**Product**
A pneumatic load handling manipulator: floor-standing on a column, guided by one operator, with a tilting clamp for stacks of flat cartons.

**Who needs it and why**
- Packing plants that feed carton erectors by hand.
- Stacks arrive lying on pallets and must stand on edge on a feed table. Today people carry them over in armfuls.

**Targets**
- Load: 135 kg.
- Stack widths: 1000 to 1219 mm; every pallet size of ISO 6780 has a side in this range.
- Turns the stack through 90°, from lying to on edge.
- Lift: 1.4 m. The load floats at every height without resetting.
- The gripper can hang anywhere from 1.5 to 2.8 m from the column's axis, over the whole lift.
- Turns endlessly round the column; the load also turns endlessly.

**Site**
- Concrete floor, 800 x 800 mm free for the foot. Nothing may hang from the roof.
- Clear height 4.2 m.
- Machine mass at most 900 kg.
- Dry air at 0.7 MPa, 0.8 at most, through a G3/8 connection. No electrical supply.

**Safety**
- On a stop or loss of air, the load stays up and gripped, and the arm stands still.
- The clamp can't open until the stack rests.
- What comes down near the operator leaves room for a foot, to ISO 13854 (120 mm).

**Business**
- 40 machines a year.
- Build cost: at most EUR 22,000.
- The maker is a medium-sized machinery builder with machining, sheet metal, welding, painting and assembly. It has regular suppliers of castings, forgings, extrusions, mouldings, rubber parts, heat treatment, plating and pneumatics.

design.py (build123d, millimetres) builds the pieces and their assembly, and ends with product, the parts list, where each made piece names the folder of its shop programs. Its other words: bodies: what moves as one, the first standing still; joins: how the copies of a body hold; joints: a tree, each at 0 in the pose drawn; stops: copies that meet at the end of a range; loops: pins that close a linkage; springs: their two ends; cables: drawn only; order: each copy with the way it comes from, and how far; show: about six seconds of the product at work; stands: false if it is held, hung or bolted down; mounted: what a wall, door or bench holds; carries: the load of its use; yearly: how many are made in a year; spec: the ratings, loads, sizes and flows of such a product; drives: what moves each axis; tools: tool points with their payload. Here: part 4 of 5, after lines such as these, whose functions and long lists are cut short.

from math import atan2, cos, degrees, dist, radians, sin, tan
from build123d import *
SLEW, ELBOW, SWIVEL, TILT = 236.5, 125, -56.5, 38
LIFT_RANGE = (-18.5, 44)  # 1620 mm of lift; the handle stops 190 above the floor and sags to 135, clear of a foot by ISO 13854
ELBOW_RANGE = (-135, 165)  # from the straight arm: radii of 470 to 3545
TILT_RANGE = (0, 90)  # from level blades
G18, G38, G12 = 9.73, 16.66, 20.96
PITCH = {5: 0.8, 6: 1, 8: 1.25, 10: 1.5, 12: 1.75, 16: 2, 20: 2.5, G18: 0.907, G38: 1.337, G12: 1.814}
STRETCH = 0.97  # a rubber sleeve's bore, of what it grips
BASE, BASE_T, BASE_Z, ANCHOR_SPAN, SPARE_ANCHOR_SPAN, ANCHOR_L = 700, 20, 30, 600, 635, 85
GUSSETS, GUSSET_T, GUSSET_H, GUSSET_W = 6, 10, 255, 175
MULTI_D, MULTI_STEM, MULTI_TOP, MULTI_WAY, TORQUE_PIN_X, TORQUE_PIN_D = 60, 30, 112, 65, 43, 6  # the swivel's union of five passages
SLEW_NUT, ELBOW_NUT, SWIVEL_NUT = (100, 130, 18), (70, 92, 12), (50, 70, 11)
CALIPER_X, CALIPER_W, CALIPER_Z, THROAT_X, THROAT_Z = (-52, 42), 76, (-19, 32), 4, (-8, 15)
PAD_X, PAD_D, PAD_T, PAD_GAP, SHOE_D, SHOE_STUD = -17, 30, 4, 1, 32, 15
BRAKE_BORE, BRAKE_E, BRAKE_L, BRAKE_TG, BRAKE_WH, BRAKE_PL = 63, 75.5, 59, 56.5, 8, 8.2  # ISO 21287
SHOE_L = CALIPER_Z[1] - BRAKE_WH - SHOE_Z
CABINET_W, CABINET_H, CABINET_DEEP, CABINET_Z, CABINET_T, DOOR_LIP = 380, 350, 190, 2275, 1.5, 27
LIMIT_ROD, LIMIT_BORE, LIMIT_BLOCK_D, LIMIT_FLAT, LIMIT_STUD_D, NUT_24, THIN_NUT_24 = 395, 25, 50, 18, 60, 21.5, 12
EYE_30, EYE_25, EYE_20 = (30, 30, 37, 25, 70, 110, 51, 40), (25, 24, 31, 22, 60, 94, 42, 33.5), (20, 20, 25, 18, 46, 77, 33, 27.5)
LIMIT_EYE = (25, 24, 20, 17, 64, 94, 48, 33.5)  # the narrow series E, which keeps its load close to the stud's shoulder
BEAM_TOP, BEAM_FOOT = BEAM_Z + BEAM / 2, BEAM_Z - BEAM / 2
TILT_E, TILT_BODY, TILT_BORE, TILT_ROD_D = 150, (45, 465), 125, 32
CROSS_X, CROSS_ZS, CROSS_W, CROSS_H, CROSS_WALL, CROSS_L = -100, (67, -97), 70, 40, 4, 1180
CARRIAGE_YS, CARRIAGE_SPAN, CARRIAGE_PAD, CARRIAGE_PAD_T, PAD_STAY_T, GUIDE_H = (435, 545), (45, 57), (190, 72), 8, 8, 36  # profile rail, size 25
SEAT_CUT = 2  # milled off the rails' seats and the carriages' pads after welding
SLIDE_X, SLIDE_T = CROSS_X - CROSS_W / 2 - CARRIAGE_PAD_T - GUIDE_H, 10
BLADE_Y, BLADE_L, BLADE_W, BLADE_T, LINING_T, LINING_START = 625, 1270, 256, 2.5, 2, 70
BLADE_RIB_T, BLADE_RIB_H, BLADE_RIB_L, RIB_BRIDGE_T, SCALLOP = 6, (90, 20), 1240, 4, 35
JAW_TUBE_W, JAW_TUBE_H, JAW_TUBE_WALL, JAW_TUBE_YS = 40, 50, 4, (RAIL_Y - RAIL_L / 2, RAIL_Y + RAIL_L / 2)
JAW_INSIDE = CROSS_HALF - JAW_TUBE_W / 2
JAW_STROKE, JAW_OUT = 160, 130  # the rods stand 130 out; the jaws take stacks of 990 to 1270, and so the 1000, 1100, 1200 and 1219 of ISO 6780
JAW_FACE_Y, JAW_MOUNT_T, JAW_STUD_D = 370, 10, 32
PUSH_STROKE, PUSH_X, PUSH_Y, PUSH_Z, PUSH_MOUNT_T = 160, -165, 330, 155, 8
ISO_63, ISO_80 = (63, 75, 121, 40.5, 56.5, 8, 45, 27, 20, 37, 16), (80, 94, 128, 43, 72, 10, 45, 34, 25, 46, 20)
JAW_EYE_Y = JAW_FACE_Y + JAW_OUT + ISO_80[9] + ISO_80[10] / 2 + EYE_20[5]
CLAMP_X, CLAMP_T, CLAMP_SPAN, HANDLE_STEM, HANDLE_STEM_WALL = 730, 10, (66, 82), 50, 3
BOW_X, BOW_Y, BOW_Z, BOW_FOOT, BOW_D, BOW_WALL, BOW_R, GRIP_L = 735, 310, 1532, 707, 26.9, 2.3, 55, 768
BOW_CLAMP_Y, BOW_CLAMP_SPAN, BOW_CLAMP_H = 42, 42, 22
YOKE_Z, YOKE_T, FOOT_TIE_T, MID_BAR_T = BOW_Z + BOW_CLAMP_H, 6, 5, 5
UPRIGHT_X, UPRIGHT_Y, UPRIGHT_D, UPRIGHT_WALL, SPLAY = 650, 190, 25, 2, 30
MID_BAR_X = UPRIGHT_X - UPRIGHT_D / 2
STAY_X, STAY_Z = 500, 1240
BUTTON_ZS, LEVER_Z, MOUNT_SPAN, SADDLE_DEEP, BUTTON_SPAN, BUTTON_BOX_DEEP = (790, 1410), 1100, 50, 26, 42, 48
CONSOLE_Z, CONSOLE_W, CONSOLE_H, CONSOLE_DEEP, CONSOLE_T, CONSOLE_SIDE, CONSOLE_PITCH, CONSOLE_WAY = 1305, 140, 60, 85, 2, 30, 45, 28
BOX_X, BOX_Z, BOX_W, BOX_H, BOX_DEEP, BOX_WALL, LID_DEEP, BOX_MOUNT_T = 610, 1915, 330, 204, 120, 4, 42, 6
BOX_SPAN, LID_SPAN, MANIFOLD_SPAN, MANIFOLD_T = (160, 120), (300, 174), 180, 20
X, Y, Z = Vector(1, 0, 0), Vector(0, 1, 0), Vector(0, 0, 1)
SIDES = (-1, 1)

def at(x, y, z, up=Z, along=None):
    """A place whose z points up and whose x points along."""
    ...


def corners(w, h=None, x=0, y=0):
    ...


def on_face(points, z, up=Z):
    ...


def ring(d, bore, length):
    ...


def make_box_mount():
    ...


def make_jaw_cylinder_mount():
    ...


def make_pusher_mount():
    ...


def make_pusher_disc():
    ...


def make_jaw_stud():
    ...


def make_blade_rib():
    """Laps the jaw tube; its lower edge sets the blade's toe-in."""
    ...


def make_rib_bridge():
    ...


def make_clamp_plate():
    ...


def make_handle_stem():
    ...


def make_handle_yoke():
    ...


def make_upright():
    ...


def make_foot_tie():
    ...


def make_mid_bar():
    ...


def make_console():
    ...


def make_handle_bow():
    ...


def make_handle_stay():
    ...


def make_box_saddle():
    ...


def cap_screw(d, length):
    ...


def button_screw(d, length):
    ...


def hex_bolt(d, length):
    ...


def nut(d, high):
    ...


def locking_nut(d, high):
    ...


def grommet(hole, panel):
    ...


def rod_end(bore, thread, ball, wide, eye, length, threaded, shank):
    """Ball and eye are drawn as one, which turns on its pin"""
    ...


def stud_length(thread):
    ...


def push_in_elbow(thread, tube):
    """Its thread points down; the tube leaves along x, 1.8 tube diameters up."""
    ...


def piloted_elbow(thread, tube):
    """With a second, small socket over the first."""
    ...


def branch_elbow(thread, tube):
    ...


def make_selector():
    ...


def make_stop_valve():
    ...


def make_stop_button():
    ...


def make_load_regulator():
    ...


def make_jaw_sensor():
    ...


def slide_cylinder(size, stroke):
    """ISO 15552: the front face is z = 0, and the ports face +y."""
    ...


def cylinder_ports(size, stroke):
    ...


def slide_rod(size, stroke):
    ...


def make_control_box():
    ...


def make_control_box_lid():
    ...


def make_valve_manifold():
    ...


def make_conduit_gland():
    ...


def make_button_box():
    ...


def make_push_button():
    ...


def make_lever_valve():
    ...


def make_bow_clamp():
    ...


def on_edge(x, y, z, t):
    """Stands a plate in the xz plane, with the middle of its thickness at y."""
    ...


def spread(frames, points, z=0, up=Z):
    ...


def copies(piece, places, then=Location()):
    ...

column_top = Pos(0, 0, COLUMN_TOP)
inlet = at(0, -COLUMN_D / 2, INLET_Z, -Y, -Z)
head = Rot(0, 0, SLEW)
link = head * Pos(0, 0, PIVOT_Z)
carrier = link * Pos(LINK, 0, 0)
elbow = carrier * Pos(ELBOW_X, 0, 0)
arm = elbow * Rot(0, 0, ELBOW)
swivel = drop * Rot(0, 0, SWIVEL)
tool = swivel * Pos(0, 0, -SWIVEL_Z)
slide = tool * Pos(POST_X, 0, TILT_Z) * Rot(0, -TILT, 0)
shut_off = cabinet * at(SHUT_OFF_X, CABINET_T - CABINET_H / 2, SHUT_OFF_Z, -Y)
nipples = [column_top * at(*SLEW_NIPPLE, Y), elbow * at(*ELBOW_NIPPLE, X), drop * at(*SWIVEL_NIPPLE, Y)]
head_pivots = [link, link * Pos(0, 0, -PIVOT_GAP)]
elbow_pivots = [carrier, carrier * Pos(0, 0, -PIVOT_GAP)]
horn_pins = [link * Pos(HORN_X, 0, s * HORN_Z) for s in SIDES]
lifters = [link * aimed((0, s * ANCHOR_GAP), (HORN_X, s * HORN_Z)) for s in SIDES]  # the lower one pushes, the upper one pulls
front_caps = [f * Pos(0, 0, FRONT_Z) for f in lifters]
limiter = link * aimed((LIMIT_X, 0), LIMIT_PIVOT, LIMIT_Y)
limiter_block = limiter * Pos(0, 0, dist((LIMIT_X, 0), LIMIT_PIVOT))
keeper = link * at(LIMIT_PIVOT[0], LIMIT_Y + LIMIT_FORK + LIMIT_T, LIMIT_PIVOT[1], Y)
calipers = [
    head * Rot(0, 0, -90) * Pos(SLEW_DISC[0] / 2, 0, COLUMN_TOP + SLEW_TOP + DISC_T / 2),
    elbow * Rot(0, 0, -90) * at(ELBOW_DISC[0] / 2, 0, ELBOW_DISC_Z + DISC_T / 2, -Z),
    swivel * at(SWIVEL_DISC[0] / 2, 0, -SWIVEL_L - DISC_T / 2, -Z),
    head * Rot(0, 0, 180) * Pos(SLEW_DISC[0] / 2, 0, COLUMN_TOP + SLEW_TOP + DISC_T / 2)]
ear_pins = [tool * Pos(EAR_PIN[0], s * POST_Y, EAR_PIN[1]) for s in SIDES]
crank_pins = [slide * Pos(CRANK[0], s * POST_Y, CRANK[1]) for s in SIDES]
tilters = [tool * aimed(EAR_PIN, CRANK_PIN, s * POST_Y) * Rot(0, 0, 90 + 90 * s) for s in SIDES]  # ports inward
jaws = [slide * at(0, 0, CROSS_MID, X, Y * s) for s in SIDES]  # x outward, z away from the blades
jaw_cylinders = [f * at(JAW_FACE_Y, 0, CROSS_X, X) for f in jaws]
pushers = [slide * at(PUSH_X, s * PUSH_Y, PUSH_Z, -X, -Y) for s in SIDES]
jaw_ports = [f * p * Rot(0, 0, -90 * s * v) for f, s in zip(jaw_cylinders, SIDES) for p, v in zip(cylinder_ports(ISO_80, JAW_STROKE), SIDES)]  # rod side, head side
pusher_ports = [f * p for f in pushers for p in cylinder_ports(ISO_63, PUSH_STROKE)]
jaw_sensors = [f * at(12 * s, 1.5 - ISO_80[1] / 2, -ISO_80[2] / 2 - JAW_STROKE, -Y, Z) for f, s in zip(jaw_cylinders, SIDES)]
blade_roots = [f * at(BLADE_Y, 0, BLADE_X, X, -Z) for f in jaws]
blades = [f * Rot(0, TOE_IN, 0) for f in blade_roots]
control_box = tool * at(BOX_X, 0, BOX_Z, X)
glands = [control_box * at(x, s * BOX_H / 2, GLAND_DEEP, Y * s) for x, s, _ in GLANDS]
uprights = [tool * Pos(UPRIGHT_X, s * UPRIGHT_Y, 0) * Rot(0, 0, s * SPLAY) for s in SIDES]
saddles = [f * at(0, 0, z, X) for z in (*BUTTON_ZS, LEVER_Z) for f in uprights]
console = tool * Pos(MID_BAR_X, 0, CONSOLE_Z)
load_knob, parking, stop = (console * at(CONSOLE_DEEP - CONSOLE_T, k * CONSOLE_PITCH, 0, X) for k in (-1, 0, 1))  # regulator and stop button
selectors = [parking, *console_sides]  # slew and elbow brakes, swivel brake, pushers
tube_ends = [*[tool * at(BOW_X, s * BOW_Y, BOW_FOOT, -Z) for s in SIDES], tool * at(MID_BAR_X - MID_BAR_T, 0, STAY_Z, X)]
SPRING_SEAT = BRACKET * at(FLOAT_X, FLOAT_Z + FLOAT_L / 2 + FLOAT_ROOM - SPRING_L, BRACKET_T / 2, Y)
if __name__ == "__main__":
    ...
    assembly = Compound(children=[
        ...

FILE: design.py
        *copies(make_blade_rib(), [f * on_edge(0, s * (JAW_INSIDE - BLADE_RIB_T / 2), BLADE_T, BLADE_RIB_T) for f in blade_roots for s in SIDES]),  # Blade rib
        *copies(make_rib_bridge(), blades, at(JAW_TUBE_H, 0, BLADE_T, -X, Z)),  # Rib bridge
        *copies(make_jaw_stud(), jaws, Pos(JAW_EYE_Y, 0, SLIDE_X + SEAT_CUT)),  # Jaw stud
        *copies(cap_screw(20, 50), jaws, Pos(JAW_EYE_Y, 0, CROSS_X + EYE_20[2] / 2)),  # Jaw screw
        *copies(make_jaw_cylinder_mount(), [f * at(JAW_FACE_Y, 0, CROSS_X, X, Z) for f in jaws]),  # Jaw cylinder mount
        *copies(slide_cylinder(ISO_80, JAW_STROKE), jaw_cylinders),  # Jaw cylinder
        *copies(slide_rod(ISO_80, JAW_STROKE), jaw_cylinders, Pos(0, 0, JAW_OUT)),  # Jaw rod
        *copies(rod_end(*EYE_20), jaw_cylinders, Pos(0, 0, JAW_EYE_Y - JAW_FACE_Y)),  # Jaw eye
        *copies(make_pusher_mount(), pushers),  # Pusher mount
        *copies(slide_cylinder(ISO_63, PUSH_STROKE), pushers),  # Pusher cylinder
        *copies(slide_rod(ISO_63, PUSH_STROKE), pushers),  # Pusher rod
        *copies(make_pusher_disc(), pushers, Pos(0, 0, ISO_63[9] + 8)),  # Pusher disc
        *copies(nut(20, 10), jaw_cylinders, Pos(0, 0, JAW_OUT + ISO_80[9])),  # Jaw nut
        *copies(nut(16, 8), pushers, Pos(0, 0, ISO_63[9])),  # Pusher nut
        *copies(cap_screw(10, 25), spread(jaw_cylinders, corners(ISO_80[4]), JAW_MOUNT_T)),  # Jaw cylinder screw
        *copies(cap_screw(8, 20), spread(pushers, corners(ISO_63[4]), PUSH_MOUNT_T)),  # Pusher screw
        *copies(piloted_elbow(G38, 6), jaw_ports[::2]),  # Jaw check
        *copies(branch_elbow(G38, 6), jaw_ports[1::2]),  # Jaw throttle
        *copies(make_jaw_sensor(), jaw_sensors),  # Jaw sensor
        *copies(push_in_elbow(G38, 6), pusher_ports),  # Slide elbow

        control_box * Pos(0, 0, -BOX_MOUNT_T) * make_box_mount(),  # Box mount-1
        control_box * make_control_box(),  # Control box-1
        control_box * Pos(0, 0, BOX_DEEP) * make_control_box_lid(),  # Control box lid-1
        *copies(cap_screw(6, 10), spread([control_box], corners(*BOX_SPAN), BOX_WALL)),  # Box screw
        *copies(cap_screw(6, 30), spread([control_box], corners(*LID_SPAN), BOX_DEEP + 15)),  # Lid screw
        control_box * Pos(0, 0, BOX_WALL) * make_valve_manifold(),  # Valve manifold-1
        *copies(cap_screw(6, 30), spread([control_box], [(s * MANIFOLD_SPAN / 2, 0) for s in SIDES], BOX_WALL + MANIFOLD_T)),  # Manifold screw
        *copies(make_conduit_gland(), glands),  # Conduit gland
        *copies(make_clamp_plate(), [tool * Pos(CLAMP_X, 0, z) for z in (BEAM_FOOT - CLAMP_T, BEAM_TOP)]),  # Clamp plate
        *copies(hex_bolt(8, 100), spread([tool], corners(*CLAMP_SPAN, x=CLAMP_X), BEAM_TOP + CLAMP_T)),  # Clamp bolt
        *copies(locking_nut(8, 6.8), spread([tool], corners(*CLAMP_SPAN, x=CLAMP_X), BEAM_FOOT - CLAMP_T, -Z)),  # Clamp nut
        tool * Pos(CLAMP_X, 0, YOKE_Z + YOKE_T) * make_handle_stem(),  # Handle stem-1
        tool * Pos(UPRIGHT_X, 0, YOKE_Z) * make_handle_yoke(),  # Handle yoke-1
        *copies(make_upright(), uprights, Pos(0, 0, BOW_FOOT)),  # Upright
        tool * Pos(UPRIGHT_X, 0, BOW_FOOT - FOOT_TIE_T) * make_foot_tie(),  # Foot tie-1
        tool * at(MID_BAR_X - MID_BAR_T, 0, STAY_Z, X) * make_mid_bar(),  # Mid bar-1
        console * at(0, 0, 0, -X) * grommet(CONSOLE_WAY, MID_BAR_T),  # Console grommet-1
        console * make_console(),  # Console-1
        *copies(make_selector(), selectors),  # Selector
        load_knob * make_load_regulator(),  # Load regulator-1
        stop * make_stop_valve(),  # Stop valve-1
        stop * make_stop_button(),  # Stop button-1
        *copies(ring(30, 22, 8), [f * Pos(0, 0, CONSOLE_T) for f in (*selectors, load_knob, stop)] + [shut_off * Pos(0, 0, CABINET_T)]),  # Selector bezel
        tool * Pos(STAY_X, 0, STAY_Z) * make_handle_stay(),  # Handle stay-1
        tool * Pos(BOW_X, 0, BOW_Z) * make_handle_bow(),  # Handle bow-1
        *copies(ring(38, STRETCH * BOW_D, GRIP_L), [tool * Pos(BOW_X, s * BOW_Y, BOW_FOOT + 1) for s in SIDES]),  # Grip
        *copies(ring(BOW_D - 2 * BOW_WALL, 8, 18), tube_ends, Pos(0, 0, -18)),  # Tube insert
        *copies(button_screw(8, 20), tube_ends, Pos(0, 0, FOOT_TIE_T)),  # Insert screw
        *copies(make_bow_clamp(), [tool * at(BOW_X, s * BOW_CLAMP_Y, BOW_Z, Z * v) for v in (1, -1) for s in SIDES]),  # Bow clamp
        *copies(cap_screw(6, 50), spread([tool], corners(BOW_CLAMP_SPAN, 2 * BOW_CLAMP_Y, x=BOW_X), BOW_Z - BOW_CLAMP_H, -Z)),  # Bow screw
        *copies(make_box_saddle(), saddles),  # Box saddle
        *copies(make_button_box(), saddles[:4], Pos(0, 0, SADDLE_DEEP)),  # Button box
        *copies(make_push_button(), saddles[:4], Pos(0, -BUTTON_SPAN / 2, SADDLE_DEEP + BUTTON_BOX_DEEP)),  # Grip button
        *copies(make_push_button(), saddles[:4], Pos(0, BUTTON_SPAN / 2, SADDLE_DEEP + BUTTON_BOX_DEEP)),  # Release button
        *copies(make_lever_valve(), saddles[4:], Pos(0, 0, SADDLE_DEEP)),  # Lever valve
        *copies(cap_screw(5, 50), spread(saddles, [(0, s * MOUNT_SPAN / 2) for s in SIDES], -UPRIGHT_D / 2, -Z)),  # Upright screw
    ])


# Pieces

ORANGE, BLACK, GREY, ZINC, BRIGHT, GROUND = "#f4581c paint", "#25272c paint", "#d3d6d6 paint", "zinc steel", "anodised aluminium", "ground steel"
S235, S355, ALLOY, ALUMINIUM = "mild steel S235", "structural steel S355", "alloy steel 42CrMo4", "aluminium 6061-T6"

# Cheeks and pusher mounts are of the cold-forming grade S355MC, which bends at a radius of one thickness
MADE = [
    (S235, BLACK, "Gusset, Column ring, Column stay, Inlet socket"),
    (S355, BLACK, "Base plate, Column, Column flange"),
    (S355, ORANGE, "Slew housing, Housing flange, Head floor, Near cheek, Far cheek, Adjuster lug, Outer limiter plate, Inner limiter plate, Limiter bridge, "
                   "Slew brake bracket, Rear brake bracket, Elbow brake bracket, Swivel brake bracket, Upper link, Horn, Link bar, Head boss, Elbow boss, Elbow side, Elbow front, "
                   "Elbow tie, Elbow saddle, Elbow collar, Elbow housing, Arm tube, Arm strap, Stop lug, Arm leg, Drop tube, "
                   "Swivel shaft, Hanger plate, Seat plate, Tool beam, Post stub, Post, Tilt boss, Clamp plate"),
    (S235, ORANGE, "Head wall, Head tie, Limiter keeper, Link web, Cover stud, Hub flange, Arm tail, Leg cap, Drop stay, Drop flange, Seat rib, Ear, Crank spacer, Box mount, "
                   "Handle stem, Handle yoke, Upright, Foot tie, Mid bar, Console, Handle stay, Handle bow"),
    (S235, ZINC, "Slew disc, Elbow disc, Disc ring, Swivel disc, Brake shoe, End washer, Small washer, Tail spacer, Carriage pad, Pad stay, Jaw cylinder mount, Pusher disc, Jaw stud"),
    (S355, ZINC, "Pin strap, Stop plate, Rocker, Cross tube, Pusher mount, Slide plate, Jaw tube, Blade, Blade rib, Rib bridge"),
    (S355, "steel", "Head spacer, Elbow spacer, Slew cone spacer, Elbow cone spacer, Swivel cone spacer"),
    ("steel C45", ZINC, "Limiter block"),
    ("steel C45", "steel", "Slew sleeve, Elbow sleeve"),
    ("steel C45", "chrome", "Piston rod"),
    (ALLOY, "steel", "Slew spindle"),
    (ALLOY, ZINC, "Trunnion"),
    (ALLOY, GROUND, "Head pin, Elbow pin"),
    (ALLOY, ORANGE, "Elbow spindle, Limiter stud"),
    ("hardened shaft steel", GROUND, "Horn pin, Tilt pin"),
    (ALUMINIUM, BRIGHT, "Cylinder barrel, Rear cap, Front cap, Piston, Caliper, Swivel housing, Trunnion block"),
    (ALUMINIUM, ORANGE, "Riser"),
    ("steel DC01", GREY, "Cabinet, Cabinet door"),
    ("steel DC01", ZINC, "Block shim"),
    ("brass CW617N", "brass", "Caliper slide"),
    ("spring steel", "steel", "Caliper spring"),
    ("stainless steel 304", "stainless steel", "Elbow cover, Cover floor"),
    ("rubber NR", "#dc5a1a rubber", "Blade lining"),
    ("PA12", "black plastic", "Box saddle"),
]

STANDARD = {
    "ROD M20x85": "Anchor",  # a resin anchor, without the 200 that lie in the floor
    "ISO7089 M20": "Anchor washer", "ISO7089 M16": "Head washer", "ISO7089 M10": "Strap washer",
    "ISO4032 M24x2": "Limiter nut", "ISO4032 M20": "Anchor nut", "ISO4032 M10": "Drift nut",
    "ISO10511 M24x2": "Piston nut", "ISO7040 M16": "Flange nut", "ISO7040 M8": "Clamp nut",
    "ISO4035 M24x2": "Limiter jam nut, Tilt eye nut", "ISO4035 M20x1.5": "Jaw nut", "ISO4035 M16x1.5": "Pusher nut",
    "ISO4017 M16x65": "Flange bolt", "ISO4017 M16x40": "Saddle screw", "ISO4017 M10x30": "Swivel screw, Strap screw", "ISO4017 M10x20": "End screw",
    "ISO4017 M8x100": "Clamp bolt", "ISO4017 M8x30": "Block screw", "ISO4017 M8x20": "Small screw", "ISO4026 M16x30": "Adjuster screw",
    "ISO4762 M20x160": "Tail screw", "ISO4762 M20x50": "Jaw screw", "ISO4762 M16x55": "Head screw", "ISO4762 M12x60": "Barrel screw",
    "ISO4762 M10x35": "Drift screw, Hanger screw", "ISO4762 M10x25": "Jaw cylinder screw", "ISO4762 M10x20": "Stop screw",
    "ISO4762 M8x35": "Caliper screw", "ISO4762 M8x20": "Slew disc screw, Carriage screw, Pusher screw",
    "ISO4762 M6x70": "Brake cylinder screw", "ISO4762 M6x60": "Valve screw", "ISO4762 M6x50": "Bow screw", "ISO4762 M6x30": "Lid screw, Manifold screw",
    "ISO4762 M6x20": "Swivel disc screw, Rail screw", "ISO4762 M6x10": "Tank screw, Box screw", "ISO4762 M6x8": "Cabinet screw", "ISO4762 M5x50": "Upright screw",
    "ISO7380 M8x20": "Elbow disc screw, Insert screw", "ISO7380 M6x12": "Keeper screw", "ISO7380 M5x16": "Clip screw, Door screw", "ISO7380 M5x12": "Cover screw, Ear screw",
    "ORING 175x3": "Cap seal", "ORING 24x2.5": "Shoulder seal",
}


def spot(frame, x=0, y=0, z=0):
    return [round(v, 3) for v in (frame * Pos(x, y, z)).position]


def way(frame, direction):
    return [round(v, 6) for v in ((frame * Pos(direction)).position - frame.position).normalized()]


def male(d, z0, z1, pitch=None):
    return [{"male": True, "d": d, "pitch": pitch or PITCH[d], "from": [0, 0, z0], "to": [0, 0, z1]}]


def female(d, places, depth, pitch=None):
    return [{"male": False, "d": d, "pitch": pitch or PITCH[d], "from": spot(p), "to": spot(p, z=-depth)} for p in places]


def unit(name, material, finish, grams, threads=None):
    return {"bought": name, "material": material, "finish": finish, "grams": grams, **({"threads": threads} if threads else {})}


def taper_bearing(joint, name, cup, cone):
    return {f"{joint} bearing {part}": unit(f"taper roller bearing {name}", "bearing steel 100Cr6", GROUND, grams) for part, grams in (("cup", cup), ("cone", cone))}


def iso_cylinder(job, size, stroke, newtons, body, rod):
    name, (span, screw), (shoulder, thread) = f"ISO air cylinder {size[0]} x {stroke}, magnetic piston, {newtons} N at 6 bar", size[4:6], size[9:]
    return {f"{job} cylinder": unit(name, "aluminium", BRIGHT, body, female(screw, on_face(corners(span), 0), 16) + female(G38, cylinder_ports(size, stroke), 11)),
            f"{job} rod": unit(name, "chromed steel C45", "chrome", rod, male(thread, shoulder, shoulder + 2 * thread, 1.5))}


def eye_unit(sizes, pitch, grams):
    return unit(f"female rod end M{sizes[1]} x {pitch}, right-hand, bore {sizes[0]}", "steel", ZINC, grams, female(sizes[1], [at(0, 0, -sizes[5], -Z)], sizes[6], pitch))


def elbow_unit(name, thread, tube, grams):
    return unit(f"{name}, for tube {tube}, 16 bar", "brass", "nickel", grams, male(thread, 0, -stud_length(thread)))


TRUNNION_UNIT = "sealed needle roller bearing NA 4906-2RS, 30 x 47 x 18"
PIVOT_UNIT = "sealed spherical roller bearing BS2-2208-2RS, 40 x 80 x 28, greased for life, 90 kN static"
SLEW_UNION_UNIT, SWIVEL_UNION_UNIT = "rotary union G1/2 for tube 12, 10 bar", "five-passage rotary union M30 x 1.5 for tubes 12 and 4 x 4, 10 bar"
BRAKE_UNIT = "compact air cylinder 63 x 10, inside thread M10, single-acting with spring return, 2100 N at 7 bar"
TILT_UNIT = "air cylinder 125 x 280 with rear eye and stroke collar, 7360 N at 6 bar"
GUIDE_UNIT = "profile rail and carriage 25, flanged, 360 long, 26.5 kN"
BOX_MOUNTS = female(5, [at(0, s * MOUNT_SPAN / 2, 0, -Z) for s in SIDES], 14)
PANEL_THREAD = male(22, 0, 12, 1)

UNITS = {
    **taper_bearing("Slew", "30220, 100 x 180 x 37", 1204, 2446),
    **taper_bearing("Elbow", "30214, 70 x 125 x 26.25", 412, 838),
    **taper_bearing("Swivel", "30210, 50 x 90 x 21.75", 178, 362),
    "Slew locknut": unit("locknut KM20, M100 x 2, self-locking", "steel", "steel", 700, female(100, [Pos(0, 0, SLEW_NUT[2])], SLEW_NUT[2], 2)),
    "Elbow locknut": unit("locknut KM14, M70 x 2, self-locking", "steel", "steel", 240, female(70, [Pos(0, 0, ELBOW_NUT[2])], ELBOW_NUT[2], 2)),
    "Swivel locknut": unit("locknut KM10, M50 x 1.5, self-locking", "steel", "steel", 150, female(50, [Pos(0, 0, SWIVEL_NUT[2])], SWIVEL_NUT[2], 1.5)),
    "Slew seal": unit("shaft seal 170 x 200 x 15", "rubber NBR", "black rubber", 170),
    "Elbow seal": unit("shaft seal 95 x 125 x 12", "rubber NBR", "black rubber", 80),
    "Swivel seal": unit("shaft seal 65 x 90 x 10", "rubber NBR", "black rubber", 45),
    "Grease nipple": unit("cone-head lubricating nipple R1/8", "steel", ZINC, 6, male(G18, 0, -5.5)),
    "Rod seal": unit("pneumatic rod seal 40 x 50 x 8", "rubber NBR", "black rubber", 8),
    "Piston seal": unit("low-friction pneumatic piston seal 180 x 165 x 10", "rubber NBR", "black rubber", 42),
    "Guide band": unit("piston guide tape 15 x 2.5, cut to 555", "PTFE", "dark grey plastic", 45),
    "Rod bush": unit("sintered bronze bush 40 x 46 x 50", "sintered bronze", "bronze", 140),
    "Pivot outer ring": unit(PIVOT_UNIT, "bearing steel 100Cr6", GROUND, 240),
    "Pivot inner ring": unit(PIVOT_UNIT, "bearing steel 100Cr6", GROUND, 330),
    "Pivot shim": unit("laminated shim ring 40 x 56 x 3", "stainless steel", "steel", 28),
    "Tilt shim": unit("laminated shim ring 25 x 35 x 2, solid on one side", "stainless steel", "steel", 7),
    "Trunnion bearing": unit(TRUNNION_UNIT, "bearing steel 100Cr6", GROUND, 75),
    "Trunnion inner ring": unit(TRUNNION_UNIT, "bearing steel 100Cr6", GROUND, 35),
    "Horn shim": unit("support washer 30 x 38 x 2.3", "spring steel", "steel", 8),
    "Thrust washer": unit("bronze thrust washer 35 x 52 x 2", "bronze", "bronze", 20),
    "Tilt bush": unit("flanged composite bush 25 x 28 x 21.5, flange 35", "bronze", "bronze", 24),
    "Bellows": unit("vented rod bellows 40 x 64, 100 to 480 long, with band clips", "rubber NBR", "black rubber", 120),
    "Lift eye": eye_unit(EYE_30, 2, 1130), "Tilt eye": eye_unit(EYE_25, 2, 670), "Jaw eye": eye_unit(EYE_20, 1.5, 380), "Limiter eye": eye_unit(LIMIT_EYE, 2, 620),
    "Limiter rod": unit(f"threaded rod M24 x 2, class 8.8, cut to {LIMIT_ROD}", "steel", ZINC, 1250, male(24, 0, -LIMIT_ROD, 2)),
    "Lift eye nut": unit("thin nut M30 x 2", "steel", ZINC, 110, female(30, [Pos(0, 0, 15)], 15, 2)),
    "Brake cylinder": unit(BRAKE_UNIT, "aluminium", BRIGHT, 680, female(G18, [at(BRAKE_E / 2, 0, BRAKE_L - BRAKE_PL, X)], 10)),
    "Brake piston": unit(BRAKE_UNIT, "stainless steel", "chrome", 150, female(10, [at(0, 0, -BRAKE_WH, -Z)], 16)),
    "Brake pad": unit("brake lining 30 x 4", "friction lining", "dark grey plastic", 6),
    "Tilt cylinder": unit(TILT_UNIT, "aluminium", BRIGHT, 7600, female(G38, [at(0, TILT_E / 2, z, Y) for z in (TILT_BODY[0] + 20, TILT_BODY[1] - 20)], 12)),
    "Tilt rod": unit(TILT_UNIT, "chromed steel C45", "chrome", 3400, male(24, -EYE_25[5] - 12, 34 - EYE_25[5], 2)),
    **iso_cylinder("Jaw", ISO_80, JAW_STROKE, 3016, 2830, 1370),
    **iso_cylinder("Pusher", ISO_63, PUSH_STROKE, 1870, 1820, 820),
    "Rail": unit(GUIDE_UNIT, "bearing steel", GROUND, 1156),
    "Carriage": unit(GUIDE_UNIT, "bearing steel", GROUND, 590, female(8, on_face(corners(*CARRIAGE_SPAN), GUIDE_H), 14)),
    "Slew union rotor": unit(SLEW_UNION_UNIT, "stainless steel", "steel", 100, male(G12, 0, -12)),
    "Slew union housing": unit(SLEW_UNION_UNIT, "brass", "nickel", 340),
    "Swivel union rotor": unit(SWIVEL_UNION_UNIT, "stainless steel", "steel", 560, male(MULTI_STEM, 0, -12, 1.5)),
    "Swivel union housing": unit(SWIVEL_UNION_UNIT, "aluminium", BRIGHT, 590),
    "Inlet elbow": elbow_unit("all-metal angle connector G3/8", G38, 12, 45),
    "Spindle elbow": elbow_unit("all-metal angle connector G1/2", G12, 12, 60),
    "Pilot elbow": elbow_unit("all-metal angle connector G1/8", G18, 6, 16),
    "Lift elbow": elbow_unit("piloted 2/2 blocking valve, spring-shut, with hose-break valve, elbow G3/8", G38, 12, 110),
    "Tilt check": elbow_unit("piloted check valve with throttle, elbow G3/8", G38, 10, 70),
    "Tilt throttle": elbow_unit("one-way throttle with pilot branch, elbow G3/8", G38, 10, 60),
    "Jaw check": elbow_unit("piloted check valve with throttle, elbow G3/8", G38, 6, 35),
    "Jaw throttle": elbow_unit("one-way throttle with pilot branch, elbow G3/8", G38, 6, 30),
    "Slide elbow": elbow_unit("one-way throttle, elbow G3/8", G38, 6, 25),
    "Jaw sensor": unit("pneumatic proximity valve for a cylinder's sensor slot, worked by the piston's magnet", "PA6", "black plastic", 15),
    "Silencer": unit("sintered silencer G3/8", "brass", "brass", 25, male(G38, 0, -9)),
    "Reserve tank": unit("air reservoir 1.5 l, 11 bar, with foot", "steel", "#7a1d12 paint", 1900),
    "Shut off valve": unit("lockable 3/2 shut-off and exhaust valve for a 22 mm panel hole, 12 mm push-in ports, 10 bar", "aluminium", "black plastic", 160, PANEL_THREAD),
    "Filter regulator": unit("filter regulator G1/2, 40 micron, with gauge, 10 bar", "aluminium", "dark grey plastic", 520),
    "Check valve": unit("check valve block G1/2 with bleed button, 10 bar", "aluminium", BRIGHT, 190),
    "Balance regulator": unit("precision regulator G1/4 with gauge, 0.1 to 8 bar", "aluminium", BRIGHT, 330),
    "Drag regulator": unit("regulator G1/4 with gauge, 0.1 to 2 bar, 10 bar in", "aluminium", BRIGHT, 330),
    "Load valve": unit("shuttle valve G1/4 with overload limiter, 10 bar", "aluminium", BRIGHT, 340),
    "Relay valve": unit("pilot-operated relay regulator G1/2 with throttled exhaust, 10 bar", "aluminium", BRIGHT, 450),
    "Guard valve": unit("block of two adjustable pressure sequence valves in series, 10 bar", "aluminium", BRIGHT, 340),
    "Brake valve": unit("3/2 air-piloted valve block, normally open, with check and shuttle valves, 10 bar", "aluminium", BRIGHT, 340),
    "Valve manifold": unit("manifold of five air-piloted 5/2 and 5/3 valves, with regulator plate, two-hand block and logic blocks, 10 bar", "aluminium", BRIGHT, 1600),
    "Selector": unit("3/2 rotary selector valve for a 22 mm panel hole", "plastic", "black plastic", 50, PANEL_THREAD),
    "Load regulator": unit("miniature precision regulator with locking knob for a 22 mm panel hole, 0.1 to 8 bar", "aluminium", "black plastic", 90, PANEL_THREAD),
    "Stop valve": unit("3/2 latching stop valve for a 22 mm panel hole", "plastic", "black plastic", 50, PANEL_THREAD + male(10, 16, 24)),
    "Stop button": unit("mushroom head 40 mm, red", "plastic", "#c8201e plastic", 12, female(10, [at(0, 0, 16, -Z)], 8)),
    "Selector bezel": unit("panel ring nut M22 x 1", "brass", "chrome", 18, female(22, [Pos(0, 0, 8)], 8, 1)),
    "Lever valve": unit("5/3 hand lever valve G1/8", "aluminium", BRIGHT, 220, BOX_MOUNTS),
    "Button box": unit("push-button box with two 3/2 pilot valves", "ABS", "#d9dcdc plastic", 230,
                       BOX_MOUNTS + female(22, [Pos(0, s * BUTTON_SPAN / 2, BUTTON_BOX_DEEP) for s in SIDES], 20, 1)),
    "Grip button": unit("valve button head 22 mm, green", "plastic", "#1f8a4c plastic", 16, male(22, 0, -18, 1)),
    "Release button": unit("valve button head 22 mm, blue", "plastic", "#3f6fa8 plastic", 16, male(22, 0, -18, 1)),
    "Control box": unit("enclosure base 330 x 204 x 120", "ABS", "#d3d6d6 plastic", 950,
                        female(6, on_face(corners(*LID_SPAN), BOX_DEEP), 20) + female(25, [control_box.inverse() * g for g in glands], BOX_WALL, 1.5)),
    "Control box lid": unit("enclosure lid 330 x 204 x 42", "ABS", "#dfe2e2 plastic", 450),
    "Conduit gland": unit("straight connector M25 x 1.5 for corrugated conduit NW 17, 21.2 outside", "PA6", "black plastic", 14, male(25, 0, -9, 1.5)),
    "Link clip": unit("conduit holder 28 mm", "PA6", "black plastic", 8),
    "Post clip": unit("conduit holder 21 mm", "PA6", "black plastic", 7),
    "Hub plug": unit("round ribbed tube plug 64", "LDPE", "#f4581c plastic", 20),
    "Beam plug": unit("square ribbed tube plug 70 x 70", "LDPE", "#3b3f44 plastic", 32),
    "Link plug": unit("round ribbed tube plug 114", "LDPE", "black plastic", 28),
    "Post plug": unit("square ribbed tube plug 60 x 60", "LDPE", "#f4581c plastic", 22),
    "Cross plug": unit("oblong ribbed tube plug 70 x 40", "LDPE", "#3b3f44 plastic", 15),
    "Jaw plug": unit("oblong ribbed tube plug 50 x 40", "LDPE", "#3b3f44 plastic", 10),
    "Union grommet": unit("thick-panel grommet 45 x 39, 5 grip", "rubber NBR", "black rubber", 7),
    "Drop grommet": unit("thick-panel grommet 65 x 59, 5 grip", "rubber NBR", "black rubber", 12),
    "Cover grommet": unit("open grommet 20 x 14, 1.5 grip", "rubber EPDM", "black rubber", 2),
    "Cabinet grommet": unit("thick-panel grommet 36 x 30, 7.5 grip", "rubber EPDM", "black rubber", 4),
    "Cheek grommet": unit("thick-panel grommet 20 x 14, 10 grip", "rubber EPDM", "black rubber", 3),
    "Console grommet": unit("thick-panel grommet 28 x 22, 5 grip", "rubber EPDM", "black rubber", 2),
    "Grip": unit("foam grip sleeve 27 x 38", "foam", "black rubber", 70),
    "Rivet nut": unit("blind rivet nut M5, flat head, grip 0.5 to 3", "steel", ZINC, 2, female(5, [Pos(0, 0, -6.5)], 5.5)),
    "Tube insert": unit("round weld nut M8 for 3/4 inch pipe", S235, "steel", 40, female(8, [Pos(0, 0, 18)], 18)),
    "Bow clamp": unit("pipe clamp half DIN 3015, 26.9 mm", "aluminium", "aluminium", 65),
}

PIECES = {
    **{name: {"folder": name.lower().replace(" ", "_"), "material": material, "finish": finish} for material, finish, names in MADE for name in names.split(", ")},
    **{name: {"bought": size, "finish": "black rubber" if "ORING" in size else ZINC} for size, names in STANDARD.items() for name in names.split(", ")},
    **UNITS,
}
PIECES["Housing flange"]["folder"] = PIECES["Column flange"]["folder"]
PIECES["Brake shoe"]["threads"] = male(10, SHOE_L + 4, SHOE_L + SHOE_STUD)
PIECES["Pusher disc"]["threads"] = female(16, [Pos(0, 0, 28)], 28, 1.5)


def named(text):
    """Copies from a list such as "Column, Horn 2, Gusset 1-6"."""
    found = []
    for item in text.split(", "):
        name, _, numbers = item.rpartition(" ") if item[-1].isdigit() else (item, "", "1")
        span = [int(n) for n in numbers.split("-")]
        found += [f"{name}-{n}" for n in range(span[0], span[-1] + 1)]
    return found


def lot(k, size):
    """The numbers of the k-th lot of so many copies."""
    return f"{(k - 1) * size + 1}-{k * size}"


# Bodies and joins

TWO, FOUR = (1, 2), (1, 2, 3, 4)
LIFTERS, HANDS, BRAKES = {1: "lower", 2: "upper"}, {1: "left", 2: "right"}, {1: "slew", 2: "elbow", 3: "swivel", 4: "rear slew"}
BRAKE_CARRIERS = ("head", "elbow carrier", "tool frame", "head")

BODIES = {
    "column": named("Base plate, Column"),
    "head": named(
        "Head floor, Slew spindle, Slew bearing cone 1-2, Slew cone spacer, Slew sleeve, Slew locknut, Slew union rotor, Spindle elbow, Head washer 1-8, Head screw 1-8, Near cheek, Far cheek, "
        "Head wall, Head tie, Block shim 1-4, Pivot inner ring 1-4, Pivot shim 1-4, Head spacer 1-2, Limiter keeper, Keeper screw 1-2, "
        "Pin strap 1-2, Strap washer 1-2, Strap screw 1-2, Adjuster lug 1-4, Adjuster screw 1-4, Trunnion block 1-4, Trunnion bearing 1-4, Block screw 1-16, "
        "Head pin 1-2, End washer 1-4, End screw 1-4, Rivet nut 8-11, Cabinet, Cabinet door, Cabinet grommet 1-6, Cheek grommet, Cabinet screw 1-4, Door screw 1-4, "
        "Filter regulator, Check valve, Balance regulator, Drag regulator, Load valve, Relay valve, Guard valve, Brake valve, Valve screw 1-16, Shut off valve, "
        "Selector bezel 6, Cover grommet 2, Reserve tank, Tank screw 1-2, Outer limiter plate, Inner limiter plate, Limiter bridge, Slew brake bracket, Rear brake bracket"),
    "upper link": named(
        "Upper link, Horn 1-2, Head boss, Elbow boss, Pivot outer ring 1-2, Pivot outer ring 5-6, Limiter stud, "
        "Link plug 1-2, Horn pin 1-2, Horn shim 1-4, Small washer 1-4, Small screw 1-4, Small washer 17, Small screw 17"),
    "lower link": named(
        "Link bar 1-2, Link web, Head boss 2, Elbow boss 2, Pivot outer ring 3-4, Pivot outer ring 7-8, Rivet nut 1-3, Link clip 1-3, Clip screw 1-3"),
    "limiter block": named("Limiter block"),
    "limiter rod": named("Limiter rod, Limiter eye, Limiter nut 1-2, Limiter jam nut 1-3"),
    **{f"{name} cylinder": named(
        f"Cylinder barrel {k}, Rear cap {k}, Front cap {k}, Cap seal {k}, Cap seal {k + 2}, Barrel screw {lot(k, 4)}, Barrel screw {lot(k + 2, 4)}, "
        f"Rod bush {k}, Rod seal {k}, Lift elbow {k}, Silencer {k}, Trunnion {k}, Tail spacer {k}, Tail screw {k}, Bellows {k}, "
        f"Trunnion inner ring {lot(k, 2)}, Thrust washer {lot(k, 2)}") for k, name in LIFTERS.items()},
    **{f"{name} piston": named(f"Piston rod {k}, Piston {k}, Piston seal {k}, Guide band {k}, Shoulder seal {k}, Piston nut {k}, Lift eye nut {k}, Lift eye {k}") for k, name in LIFTERS.items()},
    "elbow carrier": named(
        "Elbow side 1-2, Elbow front, Elbow tie, Elbow saddle, Saddle screw 1-4, Drift screw 1-2, Drift nut 1-2, Elbow collar 1-2, Elbow housing, Elbow bearing cup 1-2, Elbow seal 1-2, Cover stud 1-2, "
        "Elbow cover, Cover floor, Cover grommet, Cover screw 1-2, Stop plate 1-2, Stop screw 1-4, Elbow pin 1-2, End washer 5-8, End screw 5-8, Elbow brake bracket, "
        "Pivot inner ring 5-8, Pivot shim 5-8, Elbow spacer 1-2, Grease nipple 2"),
    "second arm": named(
        "Arm tube, Arm strap, Elbow spindle, Elbow bearing cone 1-2, Elbow cone spacer, Elbow sleeve, Elbow locknut, Hub plug, Hub flange, Elbow disc, Disc ring, Elbow disc screw 1-6, Arm tail, "
        "Stop lug, Arm leg, Leg cap, Drop tube, Drop stay, Drop flange, Drop grommet, Swivel union housing, Swivel seal, Grease nipple 3, "
        "Swivel housing, Swivel screw 1-6, Swivel bearing cup 1-2, Swivel disc, Swivel disc screw 1-6"),
    "tool frame": named(
        "Tool beam, Swivel shaft, Swivel bearing cone 1-2, Swivel cone spacer, Swivel locknut, Swivel union rotor, Rivet nut 4-7, Post clip 1-6, Clip screw 4-7, Ear screw 1-2, "
        "Hanger plate, Beam plug 1-2, Seat plate, Seat rib 1-6, Riser, Hanger screw 1-4, "
        "Post stub 1-2, Post 1-2, Post plug 1-4, Ear 1-4, Tilt boss 1-2, Tilt bush 1-4, Tilt pin 1-2, Small washer 5-8, Small screw 5-8, Box mount, Control box, Control box lid, Box screw 1-4, "
        "Lid screw 1-4, Valve manifold, Manifold screw 1-2, Conduit gland 1-5, Clamp plate 1-2, Clamp bolt 1-4, Clamp nut 1-4, Handle stem, Handle yoke, Upright 1-2, Foot tie, Mid bar, "
        "Console, Console grommet, Selector 1-3, Load regulator, Stop valve, Stop button, Selector bezel 1-5, Handle stay, Handle bow, Grip 1-2, Tube insert 1-3, Insert screw 1-3, "
        "Bow clamp 1-4, Bow screw 1-4, Box saddle 1-6, Button box 1-4, "
        "Grip button 1-4, Release button 1-4, Lever valve 1-2, Upright screw 1-12, Swivel brake bracket"),
    **{f"{name} tilt cylinder": named(f"Tilt cylinder {k}, Tilt check {k}, Tilt throttle {k}") for k, name in HANDS.items()},
    **{f"{name} tilt rod": named(f"Tilt rod {k}, Tilt eye nut {k}, Tilt eye {k}") for k, name in HANDS.items()},
    "cross slide": named(
        "Rocker 1-4, Cross tube 1-2, Carriage pad 1-4, Carriage 1-8, Carriage screw 1-32, Jaw cylinder mount 1-2, Jaw cylinder 1-2, Pusher mount 1-2, Pusher cylinder 1-2, "
        "Cross plug 1-4, Jaw cylinder screw 1-8, Pusher screw 1-8, Pad stay 1-4, Jaw check 1-2, Jaw throttle 1-2, Jaw sensor 1-2, Slide elbow 1-4, "
        "Tilt shim 1-4, Tilt pin 3-6, Small washer 9-16, Small screw 9-16, Crank spacer 1-4"),
    **{f"{name} jaw": named(
        f"Slide plate {k}, Jaw tube {lot(k, 2)}, Jaw plug {lot(k, 2)}, Jaw plug {lot(k + 2, 2)}, Blade {k}, Blade lining {k}, Blade rib {lot(k, 2)}, Rail {lot(k, 2)}, Rail screw {lot(k, 12)}, "
        f"Rib bridge {k}, Jaw stud {k}, Jaw screw {k}, Jaw eye {k}, Jaw rod {k}, Jaw nut {k}") for k, name in HANDS.items()},
    **{f"{name} pusher": named(f"Pusher rod {k}, Pusher disc {k}, Pusher nut {k}") for k, name in HANDS.items()},
    **{f"{name} caliper": named(
        f"Caliper {k}, Brake pad {k}, Brake cylinder {k}, Pilot elbow {k}, Brake cylinder screw {lot(k, 4)}, Caliper slide {k}, Caliper spring {k}, Caliper screw {lot(k, 2)}")
       for k, name in BRAKES.items()},
    **{f"{name} brake shoe": named(f"Brake piston {k}, Brake shoe {k}, Brake pad {k + 4}") for k, name in BRAKES.items()},
}


def joined(how, *pairs):
    return [[a, b, how] for first, second in pairs for a in named(first) for b in named(second)]


JOINS = [
    *joined(  # MIG fillets; TIG on the stainless cover
        "weld", ("Column, Gusset 1-6", "Base plate"), ("Gusset 1-6, Column ring, Column flange, Column stay, Inlet socket", "Column"), ("Housing flange", "Slew housing"),
        ("Head floor, Head wall, Head tie", "Near cheek, Far cheek"), ("Head wall", "Head floor"), ("Rear brake bracket", "Head floor, Head wall"),
        ("Adjuster lug 1-2, Slew brake bracket", "Far cheek"), ("Adjuster lug 3-4, Outer limiter plate, Inner limiter plate", "Near cheek"),
        ("Outer limiter plate, Inner limiter plate", "Limiter bridge"),
        ("Horn 1-2, Head boss, Elbow boss, Limiter stud", "Upper link"), ("Link web, Head boss 2, Elbow boss 2", "Link bar 1-2"),
        ("Elbow side 1-2", "Elbow front, Elbow tie"), ("Elbow collar 1-2", "Elbow saddle, Elbow housing"), ("Cover stud 1-2", "Elbow housing"),
        ("Elbow brake bracket", "Elbow collar 2"), ("Cover floor", "Elbow cover"), ("Hub flange, Arm tube, Arm strap, Arm tail", "Elbow spindle"),
        ("Arm strap, Stop lug, Arm leg", "Arm tube"), ("Arm leg, Drop tube", "Leg cap"), ("Drop stay, Drop flange", "Drop tube"), ("Swivel shaft, Swivel brake bracket", "Hanger plate"),
        ("Seat plate, Seat rib 1-6, Post stub 1-2, Box mount, Handle stay", "Tool beam"), ("Seat rib 1-6", "Seat plate"),
        *[(f"Post stub {k}, Ear {lot(k, 2)}, Tilt boss {k}", f"Post {k}") for k in TWO],
        ("Rocker 1-4, Jaw cylinder mount 1-2", "Cross tube 1-2"), ("Carriage pad 2-3, Pusher mount 1-2", "Cross tube 1"), ("Carriage pad 1, Carriage pad 4", "Cross tube 2"),
        *[(f"Blade {k}, Jaw tube {lot(k, 2)}, Jaw stud {k}", f"Slide plate {k}") for k in TWO],
        *[(f"Blade rib {lot(k, 2)}, Jaw tube {lot(k, 2)}, Rib bridge {k}", f"Blade {k}") for k in TWO], *[(f"Blade rib {lot(k, 2)}", f"Slide plate {k}, Rib bridge {k}") for k in TWO],
        *[(f"Blade rib {k}", f"Jaw tube {k}") for k in FOUR], *[(f"Pad stay {k}", f"Carriage pad {k}") for k in FOUR],
        ("Pad stay 2-3", "Cross tube 1"), ("Pad stay 1, Pad stay 4", "Cross tube 2"),
        ("Clamp plate, Handle yoke", "Handle stem"), ("Handle yoke, Foot tie, Mid bar", "Upright 1-2"), ("Console", "Mid bar"),
        ("Tube insert 1-2", "Handle bow"), ("Tube insert 3", "Handle stay")),
    *joined(  # bushes are sold oversize and plugs ribbed, but drawn plain
        "press", ("Slew bearing cup 1-2, Slew seal 1-2", "Slew housing"),
        ("Elbow bearing cup 1-2, Elbow seal 1-2", "Elbow housing"), ("Hub plug", "Elbow spindle"), ("Swivel bearing cup 1-2, Swivel seal", "Swivel housing"),
        *[(f"Pivot outer ring {lot(k, 2)}", f"Head boss {k}") for k in TWO], *[(f"Pivot outer ring {lot(k + 2, 2)}", f"Elbow boss {k}") for k in TWO],
        *[(f"Trunnion bearing {k}", f"Trunnion block {k}") for k in FOUR], *[(f"Trunnion inner ring {lot(k, 2)}", f"Trunnion {k}") for k in TWO],
        *[(f"Rod bush {k}", f"Front cap {k}") for k in TWO], *[(f"Piston seal {k}", f"Piston {k}") for k in TWO],
        ("Slew union housing", "Union grommet"), ("Swivel union housing", "Drop grommet"),
        *[(f"Tilt bush {lot(k, 2)}", f"Tilt boss {k}") for k in TWO], ("Beam plug 1-2", "Tool beam"), ("Grip 1-2", "Handle bow"), ("Link plug 1-2", "Upper link"),
        *[(f"Post plug {k}, Post plug {k + 2}", f"Post {k}") for k in TWO], *[(f"Cross plug {k}, Cross plug {k + 2}", f"Cross tube {k}") for k in TWO],
        *[(f"Jaw plug {k}, Jaw plug {k + 4}", f"Jaw tube {k}") for k in FOUR], *[(f"Jaw sensor {k}", f"Jaw cylinder {k}") for k in TWO]),
    *joined("glue", *[(f"Brake pad {k}", f"Caliper {k}") for k in FOUR], *[(f"Brake pad {k + 4}", f"Brake shoe {k}") for k in FOUR],
            *[(f"Blade lining {k}", f"Blade {k}") for k in TWO]),
    *joined("crimp", ("Rivet nut 1-3", "Link web"), ("Rivet nut 4-5", "Post 1"), ("Rivet nut 6-7", "Post 2"), ("Rivet nut 8-11", "Cabinet")),
    *joined("clamp", ("Bow clamp 1-4", "Handle bow")),
]


# Joints


def hinge(name, on, moves, frame, axis, **more):
    return {"name": name, "type": "hinge", "on": on, "moves": moves, "at": spot(frame), "axis": way(frame, axis), **more}


def slider(name, on, moves, frame, axis=Z, **more):
    return {**hinge(name, on, moves, frame, axis, **more), "type": "slide"}


def loop(first, second, frame):
    return {"between": [first, second], "at": spot(frame), "axis": way(frame, Y)}


# To clear the floor, the blades are levelled before the arm goes right down, and raised before they hang plumb
JOINTS = [
    hinge("slew", "column", "head", column_top, Z),
    hinge("lift", "head", "upper link", link, -Y, range=LIFT_RANGE, after={"tilt": -TILT}),
    hinge("lower link pivot", "head", "lower link", head_pivots[1], -Y),
    hinge("carrier pivot", "upper link", "elbow carrier", carrier, Y),
    hinge("elbow", "elbow carrier", "second arm", elbow, Z, range=[a - ELBOW for a in ELBOW_RANGE]),
    hinge("swivel", "second arm", "tool frame", swivel, Z),
    hinge("tilt", "tool frame", "cross slide", slide, -Y, range=[a - TILT for a in TILT_RANGE], after={"lift": 15}),
    hinge("limiter swing", "head", "limiter block", limiter_block, Y),
    slider("limiter travel", "limiter block", "limiter rod", limiter_block),
    *[hinge(f"{name} trunnion", "head", f"{name} cylinder", lifters[k - 1], Y) for k, name in LIFTERS.items()],
    *[slider(f"{name} stroke", f"{name} cylinder", f"{name} piston", front_caps[k - 1]) for k, name in LIFTERS.items()],
    *[hinge(f"{name} ear", "tool frame", f"{name} tilt cylinder", ear_pins[k - 1], Y) for k, name in HANDS.items()],
    *[slider(f"{name} tilt stroke", f"{name} tilt cylinder", f"{name} tilt rod", tilters[k - 1] * Pos(0, 0, TILT_BODY[1])) for k, name in HANDS.items()],
    *[slider(f"{name} jaw", "cross slide", f"{name} jaw", jaw_cylinders[k - 1], range=[-JAW_OUT, JAW_STROKE - JAW_OUT]) for k, name in HANDS.items()],
    *[slider(f"{name} pusher", "cross slide", f"{name} pusher", pushers[k - 1], range=[0, PUSH_STROKE]) for k, name in HANDS.items()],
    *[slider(f"{name} float", on, f"{name} caliper", calipers[k - 1] * SPRING_SEAT, range=[0, PAD_GAP])
      for (k, name), on in zip(BRAKES.items(), BRAKE_CARRIERS)],
    *[slider(f"{name} brake", f"{name} caliper", f"{name} brake shoe", calipers[k - 1] * Pos(PAD_X, 0, CALIPER_Z[1]), -Z, range=[0, 2 * PAD_GAP], after={f"{name} float": PAD_GAP})
      for k, name in BRAKES.items()],
]

LOOPS = [
    loop("lower link", "elbow carrier", elbow_pivots[1]),
    loop("limiter rod", "upper link", limiter),
    *[loop(f"{name} piston", "upper link", horn_pins[k - 1]) for k, name in LIFTERS.items()],
    *[loop(f"{name} tilt rod", "cross slide", crank_pins[k - 1]) for k, name in HANDS.items()],
]

# Rated at 0.7 MPa, peak at 0.8.
# Lift: 7680 N m are needed; (17.81 + 16.93) kN act on a 250 mm lever, which shortens with the cosine of the lift as the load's does, so that one pressure balances at every height.
# Tilt: 2 x 8.59 kN on a 200 mm crank, 36 degrees off square with the blades level.
# Jaws: 3170 N each, on rubber at a friction of 0.6. The toe-in centres the grip on the lining, so that level blades hold 2.7 times the payload against sliding and turning.
# Lift and tilt have two cylinders each, of which one is named, and their brake is the air that the blocking and check valves on the ports shut in
# Slew, elbow and swivel are pushed by hand and parked by their calipers. The elbow's drags with 45 N m at 0.12 MPa, against the 44 with which the link's twist leans it.
DRIVES = [
    {"joint": "lift", "by": ["Cylinder barrel-1", "Piston-1"], "rated": 8680, "peak": 9920, "speed": 15, "brake": True},
    {"joint": "tilt", "by": ["Tilt cylinder-1", "Tilt rod-1"], "rated": 2780, "peak": 3170, "speed": 20, "brake": True},
    *[{"joint": f"{name} jaw", "by": [f"Jaw cylinder-{k}", f"Jaw rod-{k}"], "rated": 3170, "peak": 3630, "speed": 160} for k, name in HANDS.items()],
    *[{"joint": f"{name} pusher", "by": [f"Pusher cylinder-{k}", f"Pusher rod-{k}"], "rated": 2180, "peak": 2490, "speed": 200} for k, name in HANDS.items()],
    *[{"joint": f"{name} brake", "by": [f"Brake cylinder-{k}", f"Brake piston-{k}"], "rated": 2100, "peak": 2410, "speed": 20} for k, name in BRAKES.items()],
]


# Order of assembly


def put(text, frame=None, direction=Z, travel=100):
    step = {"put": [text] if text[0] == "@" else named(text)}
    return {**step, "from": way(frame, direction), "travel": travel} if frame else step


def singly(text, *way_in):
    return [{**put(text, *way_in), "put": [copy]} for copy in named(text)]


def put_along(text, frame, *moves):
    return {**put(text), "path": [[v * move.length for v in way(frame, move)] for move in moves]}


def group(name, *steps):
    return {"group": name, "steps": list(steps)}


def from_both_sides(piece, first, frame, travel=60, size=1):
    """Two lots of copies, from the -y and from the +y side."""
    return [put(f"{piece} {lot(first + k, size)}", frame, Y * s, travel) for k, s in enumerate(SIDES)]


def pinned(piece, kind, k, frame, travel):
    """A pin, and the k-th pair of washers and screws of that kind."""
    return [put(piece, frame, Y, travel), *from_both_sides(f"{kind} washer", 2 * k - 1, frame, 70), *from_both_sides(f"{kind} screw", 2 * k - 1, frame, 30)]


def caliper_steps(k):
    f = calipers[k - 1]
    return [
        group(f"brake cylinder {k}", put(f"Brake cylinder {k}, Brake piston {k}"), put(f"Brake shoe {k}", f, -Z), put(f"Brake pad {k + 4}", f, -Z), put(f"Pilot elbow {k}", f, X)),
        group(f"caliper {k}", put(f"Caliper {k}"), put(f"Brake pad {k}", f), put(f"@brake cylinder {k}", f), put(f"Brake cylinder screw {lot(k, 4)}", f)),
        group(f"caliper slide {k}", put(f"Caliper slide {k}"), put(f"Caliper spring {k}", f)),
        put(f"@caliper {k}", f, X, 80), put(f"@caliper slide {k}", f, Y, 30), put(f"Caliper screw {lot(k, 2)}", f, Y, 40)]


def lifter_steps(k):
    f = lifters[k - 1]
    rear_port, front_port = ("Lift elbow 1", "Silencer 1") if k == 1 else ("Silencer 2", "Lift elbow 2")
    return [
        group(f"piston {k}", put(f"Piston rod {k}"), put(f"Shoulder seal {k}", f, -Z), put(f"Piston {k}", f, -Z), put(f"Piston nut {k}", f, -Z),
              put(f"Piston seal {k}", f, -Z), {**put(f"Guide band {k}"), "in_place": "wound"}),
        group(f"front cap {k}", put(f"Front cap {k}"), put(f"Rod bush {k}", f, -Z), put(f"Rod seal {k}", f), put(f"Cap seal {k + 2}", f, -Z), put(front_port, f)),
        group(f"rear cap {k}", put(f"Rear cap {k}"), put(f"Cap seal {k}", f), put(rear_port, f, -Z)),
        *[group(f"trunnion block {n}", put(f"Trunnion block {n}"), put(f"Trunnion bearing {n}", f, Y * s)) for n, s in zip((2 * k - 1, 2 * k), SIDES)],
        group(f"balancing cylinder {k}", put(f"Cylinder barrel {k}"), put(f"@piston {k}", f, Z, 400), put(f"@rear cap {k}", f, -Z), put(f"@front cap {k}", f, Z, 420),
              put(f"Barrel screw {lot(k, 4)}", f, -Z), put(f"Barrel screw {lot(k + 2, 4)}", f), put(f"Bellows {k}", f, Z, 350),
              put(f"Lift eye nut {k}", f), put(f"Lift eye {k}", f), put(f"Tail spacer {k}", f, -Z), put(f"Trunnion {k}", f, -Z), put(f"Tail screw {k}", f, -Z, 180),
              *from_both_sides("Thrust washer", 2 * k - 1, f), *from_both_sides("Trunnion inner ring", 2 * k - 1, f),
              put(f"@trunnion block {2 * k - 1}", f, -Y), put(f"@trunnion block {2 * k}", f, Y)),
        put(f"@balancing cylinder {k}", head, Z, 700), put(f"Block shim {lot(k, 2)}", head, Z, 700), *from_both_sides("Block screw", 2 * k - 1, head, size=4)]


def link_bearings(k):
    bearings = lambda first, side: [put(f"Pivot outer ring {n}, Pivot inner ring {n}", head, side, 60) for n in (first, first + 4)]
    return [*bearings(2 * k - 1, -Y), put(f"Head spacer {k}, Elbow spacer {k}", head, Y, 300), *bearings(2 * k, Y)]


def jaw_steps(k):
    f, cylinder, pusher = jaws[k - 1], jaw_cylinders[k - 1], pushers[k - 1]
    return [
        put_along(f"Jaw cylinder {k}, Jaw rod {k}", f, X * -40, Z * -150), put(f"Jaw check {k}, Jaw throttle {k}", cylinder, Y), put(f"Jaw sensor {k}", cylinder, -Y),
        put_along(f"Jaw cylinder screw {lot(k, 4)}", cylinder, Z * 40, Y * 250), put(f"Jaw nut {k}", cylinder), put(f"Jaw eye {k}", cylinder),
        put(f"Pusher cylinder {k}, Pusher rod {k}", pusher, -Z), put(f"Pusher screw {lot(k, 4)}", pusher), put(f"Slide elbow {lot(k, 2)}", pusher, Y),
        group(f"jaw {k}", put(f"Slide plate {k}"), put(f"Jaw tube {lot(k, 2)}", f, -Z), put(f"Jaw stud {k}", f), put(f"Blade {k}", f, -Z), put(f"Blade rib {lot(k, 2)}", f, X),
              put(f"Rib bridge {k}", f, X), put(f"Blade lining {k}", f, -X + Z * -8, 300), put(f"Jaw plug {lot(k, 2)}", f, -X), put(f"Jaw plug {lot(k + 2, 2)}", f, X),
              put(f"Rail {lot(k, 2)}", f), put(f"Rail screw {lot(k, 12)}", f), put(f"Carriage {lot(k, 4)}", f, X, 220)),
        put(f"@jaw {k}", f, -Z), put(f"Carriage screw {lot(k, 16)}", f, Z, 30), put(f"Jaw screw {k}", f), put(f"Pusher nut {k}", pusher), put(f"Pusher disc {k}", pusher)]


def tilter_steps(k):
    f = tilters[k - 1]
    return [
        group(f"tilt cylinder {k}", put(f"Tilt cylinder {k}, Tilt rod {k}"), put(f"Tilt eye nut {k}", f), put(f"Tilt eye {k}", f), put(f"Tilt check {k}, Tilt throttle {k}", f, Y)),
        put(f"@tilt cylinder {k}", tool, X, 80), put(f"Crank spacer {lot(k, 2)}", tool, X),
        *pinned(f"Tilt pin {k}", "Small", k + 2, tool, 90), *pinned(f"Tilt pin {k + 4}", "Small", k + 6, tool, 90)]


def control_steps(k):
    f, pair = uprights[k - 1], lambda piece: f"{piece} {k}, {piece} {k + 2}"
    return [
        put(f"{pair('Box saddle')}, Box saddle {k + 4}", f, X), put(f"{pair('Button box')}, Lever valve {k}", f, X),
        *[put(f"Upright screw {lot(k + n, 2)}", f, -X, 60) for n in (0, 2, 4)], put(f"{pair('Grip button')}, {pair('Release button')}", f, X)]


def console_steps(text, bezel, f):
    return [put_along(text, f, Z * -38, Y * 70), put(f"Selector bezel {bezel}", f, Z, 40)]


ground = Pos(0, 0, BASE_Z)
ORDER = [
    put("Anchor 1-4"), put("Anchor nut 1-4", ground), put("Anchor washer 1-4", ground),
    group("column tube", put("Column"), put("Column ring", ground, -Z, 300)),
    group("column", put("Base plate"), put("@column tube", ground), *[put(f"Gusset {k + 1}", Rot(0, 0, 30 + 360 * k / GUSSETS), X + Z) for k in range(GUSSETS)],
          put("Column stay", ground, Z, 150), put("Column flange", ground), put("Inlet socket", inlet), put("Inlet elbow 1", inlet),
          put_along("Inlet elbow 2", ground, Y * 20, Z * 200), put("Union grommet", ground, Z, 150)),
    put("@column", ground), put("Anchor washer 5-8", ground), put("Anchor nut 5-8", ground),

    group("slew spindle", put("Slew spindle"), put("Slew bearing cone 2", head, -Z, 220), put("Slew cone spacer", head, -Z, 220)),
    group("slew unit", put("Slew housing"), put("Housing flange", head, -Z), put("Slew bearing cup 1", head, -Z), put("Slew bearing cup 2", head), put("@slew spindle", head, Z, 250),
          put("Slew seal 2", head), put("Slew bearing cone 1", head, -Z), put("Slew sleeve", head, -Z), put("Slew seal 1", head, -Z), put("Slew locknut", head, -Z),
          put("Slew union rotor, Slew union housing", head, -Z), put("Slew disc", head), put("Slew disc screw 1-6", head), put("Grease nipple 1", nipples[0])),
    put("@slew unit", head, Z, 160), *singly("Flange bolt 1-6", head, Z, 70), *singly("Flange nut 1-6", head, -Z, 40),
    group("head", put("Head floor"), put("Near cheek", head), put("Far cheek", head), put("Head wall", head, -X), put("Head tie", head, -X), *from_both_sides("Adjuster lug", 1, head, size=2),
          put("Inner limiter plate", head, X), put("Outer limiter plate", head, Y), put("Limiter bridge", head, X), put("Slew brake bracket", head, -Y),
          put("Rear brake bracket", head, -X)),
    put("@head", head), *[put_along(f"Head {piece} 1-8", head, Z * 60, X * 400) for piece in ("washer", "screw")], put("Spindle elbow", head), *caliper_steps(1), *caliper_steps(4),
    put("Reserve tank", head, X + Z * 8, 800), put("Tank screw 1-2", head, X, 30),

    *lifter_steps(1),
    group("lower link", put("Link web"), *from_both_sides("Link bar", 1, head), put("Head boss 2, Elbow boss 2", head, Y, 350), *link_bearings(2),
          put("Rivet nut 1-3", head), put("Link clip 1-3", head), put("Clip screw 1-3", head)),
    put("@lower link", head, Z, 600),
    group("limiter", put("Limiter rod"), *singly("Limiter nut 1, Limiter jam nut 2, Limiter jam nut 1", limiter, -Z, 120), put("Limiter eye", limiter, -Z)),
    group("upper link", put("Upper link"), put("Head boss, Elbow boss", head, Y, 300), put("Horn 1", head, Z, 350), put("Horn 2", head, Z, 350), put("Limiter stud", head, Y, 150), *link_bearings(1),
          put("@limiter", head, Y), put("Small washer 17", head, Y), put("Small screw 17", head, Y), put("Link plug 1", head, -X), put("Link plug 2", head, X)),
    put("Limiter block", head, Y), put("Limiter keeper", keeper), put("Keeper screw 1-2", keeper), put("Pivot shim 3-4", head, Z, 600),
    put("@upper link", limiter, -Z, 600), put("Pivot shim 1-2", head, Z, 600),
    *from_both_sides("Pin strap", 1, head), *from_both_sides("Strap washer", 1, head), *from_both_sides("Strap screw", 1, head),
    *pinned("Head pin 1", "End", 1, head, 400), *pinned("Head pin 2", "End", 2, head, 400), put("Adjuster screw 1-2", head, -X, 40), put("Adjuster screw 3-4", head, X, 40),
    put("Horn shim 1-2", head, -Z), *pinned("Horn pin 1", "Small", 1, head, 150), *lifter_steps(2), put("Horn shim 3-4", head), *pinned("Horn pin 2", "Small", 2, head, 150),
    put("Limiter nut 2", limiter, Z, 60), put("Limiter jam nut 3", limiter, Z, 40),

    group("elbow housing", put("Elbow housing"), put("Elbow collar 1-2", head, -X), put("Elbow saddle", head, -X), put("Cover stud 1-2", head, X), put("Elbow brake bracket", head),
          put("Elbow bearing cup 1", head, -Z), put("Elbow bearing cup 2", head), put("Elbow bearing cone 2", head), put("Elbow seal 2", head), put("Grease nipple 2", nipples[1])),
    group("elbow carrier", put("Elbow front"), *from_both_sides("Elbow side", 1, head), put("Elbow tie", head, -X),
          put("@elbow housing", head, X), *singly("Saddle screw 1-4", head, -X, 180),
          *from_both_sides("Drift nut", 1, head), *from_both_sides("Drift screw", 1, head), *from_both_sides("Stop plate", 1, head), *from_both_sides("Stop screw", 1, head, size=2)),
    put_along("@elbow carrier", head, Z * 20, X * 150), put("Pivot shim 5-8", head, -X), *pinned("Elbow pin 1", "End", 3, head, 300), *pinned("Elbow pin 2", "End", 4, head, 300),
    group("second arm", put("Arm tube"), put("Elbow spindle", arm, -X), put("Arm strap", arm), put("Arm tail", arm, -X), put("Hub flange", arm, -Z, 250), put("Stop lug", arm, -Y),
          put("Arm leg", arm, -Z, 150), put("Leg cap", arm, -Z), put("Drop tube", arm, -Z), put("Drop stay", arm, -Z), put("Drop flange", arm, -Z), put("Drop grommet", arm, -Z),
          put("Elbow disc", arm, -Z, 250), put("Disc ring", arm, -Z, 250), put("Elbow disc screw 1-6", arm, -Z)),
    put("@second arm", arm, Z, 300), put("Elbow cone spacer", arm, -Z, 180),
    put("Elbow bearing cone 1", arm, -Z), put("Elbow sleeve", arm, -Z), put("Elbow seal 1", arm, -Z), put("Elbow locknut", arm, -Z), *caliper_steps(2),

    group("swivel shaft", put("Hanger plate"), put("Swivel shaft", tool), put("Swivel brake bracket", tool)),
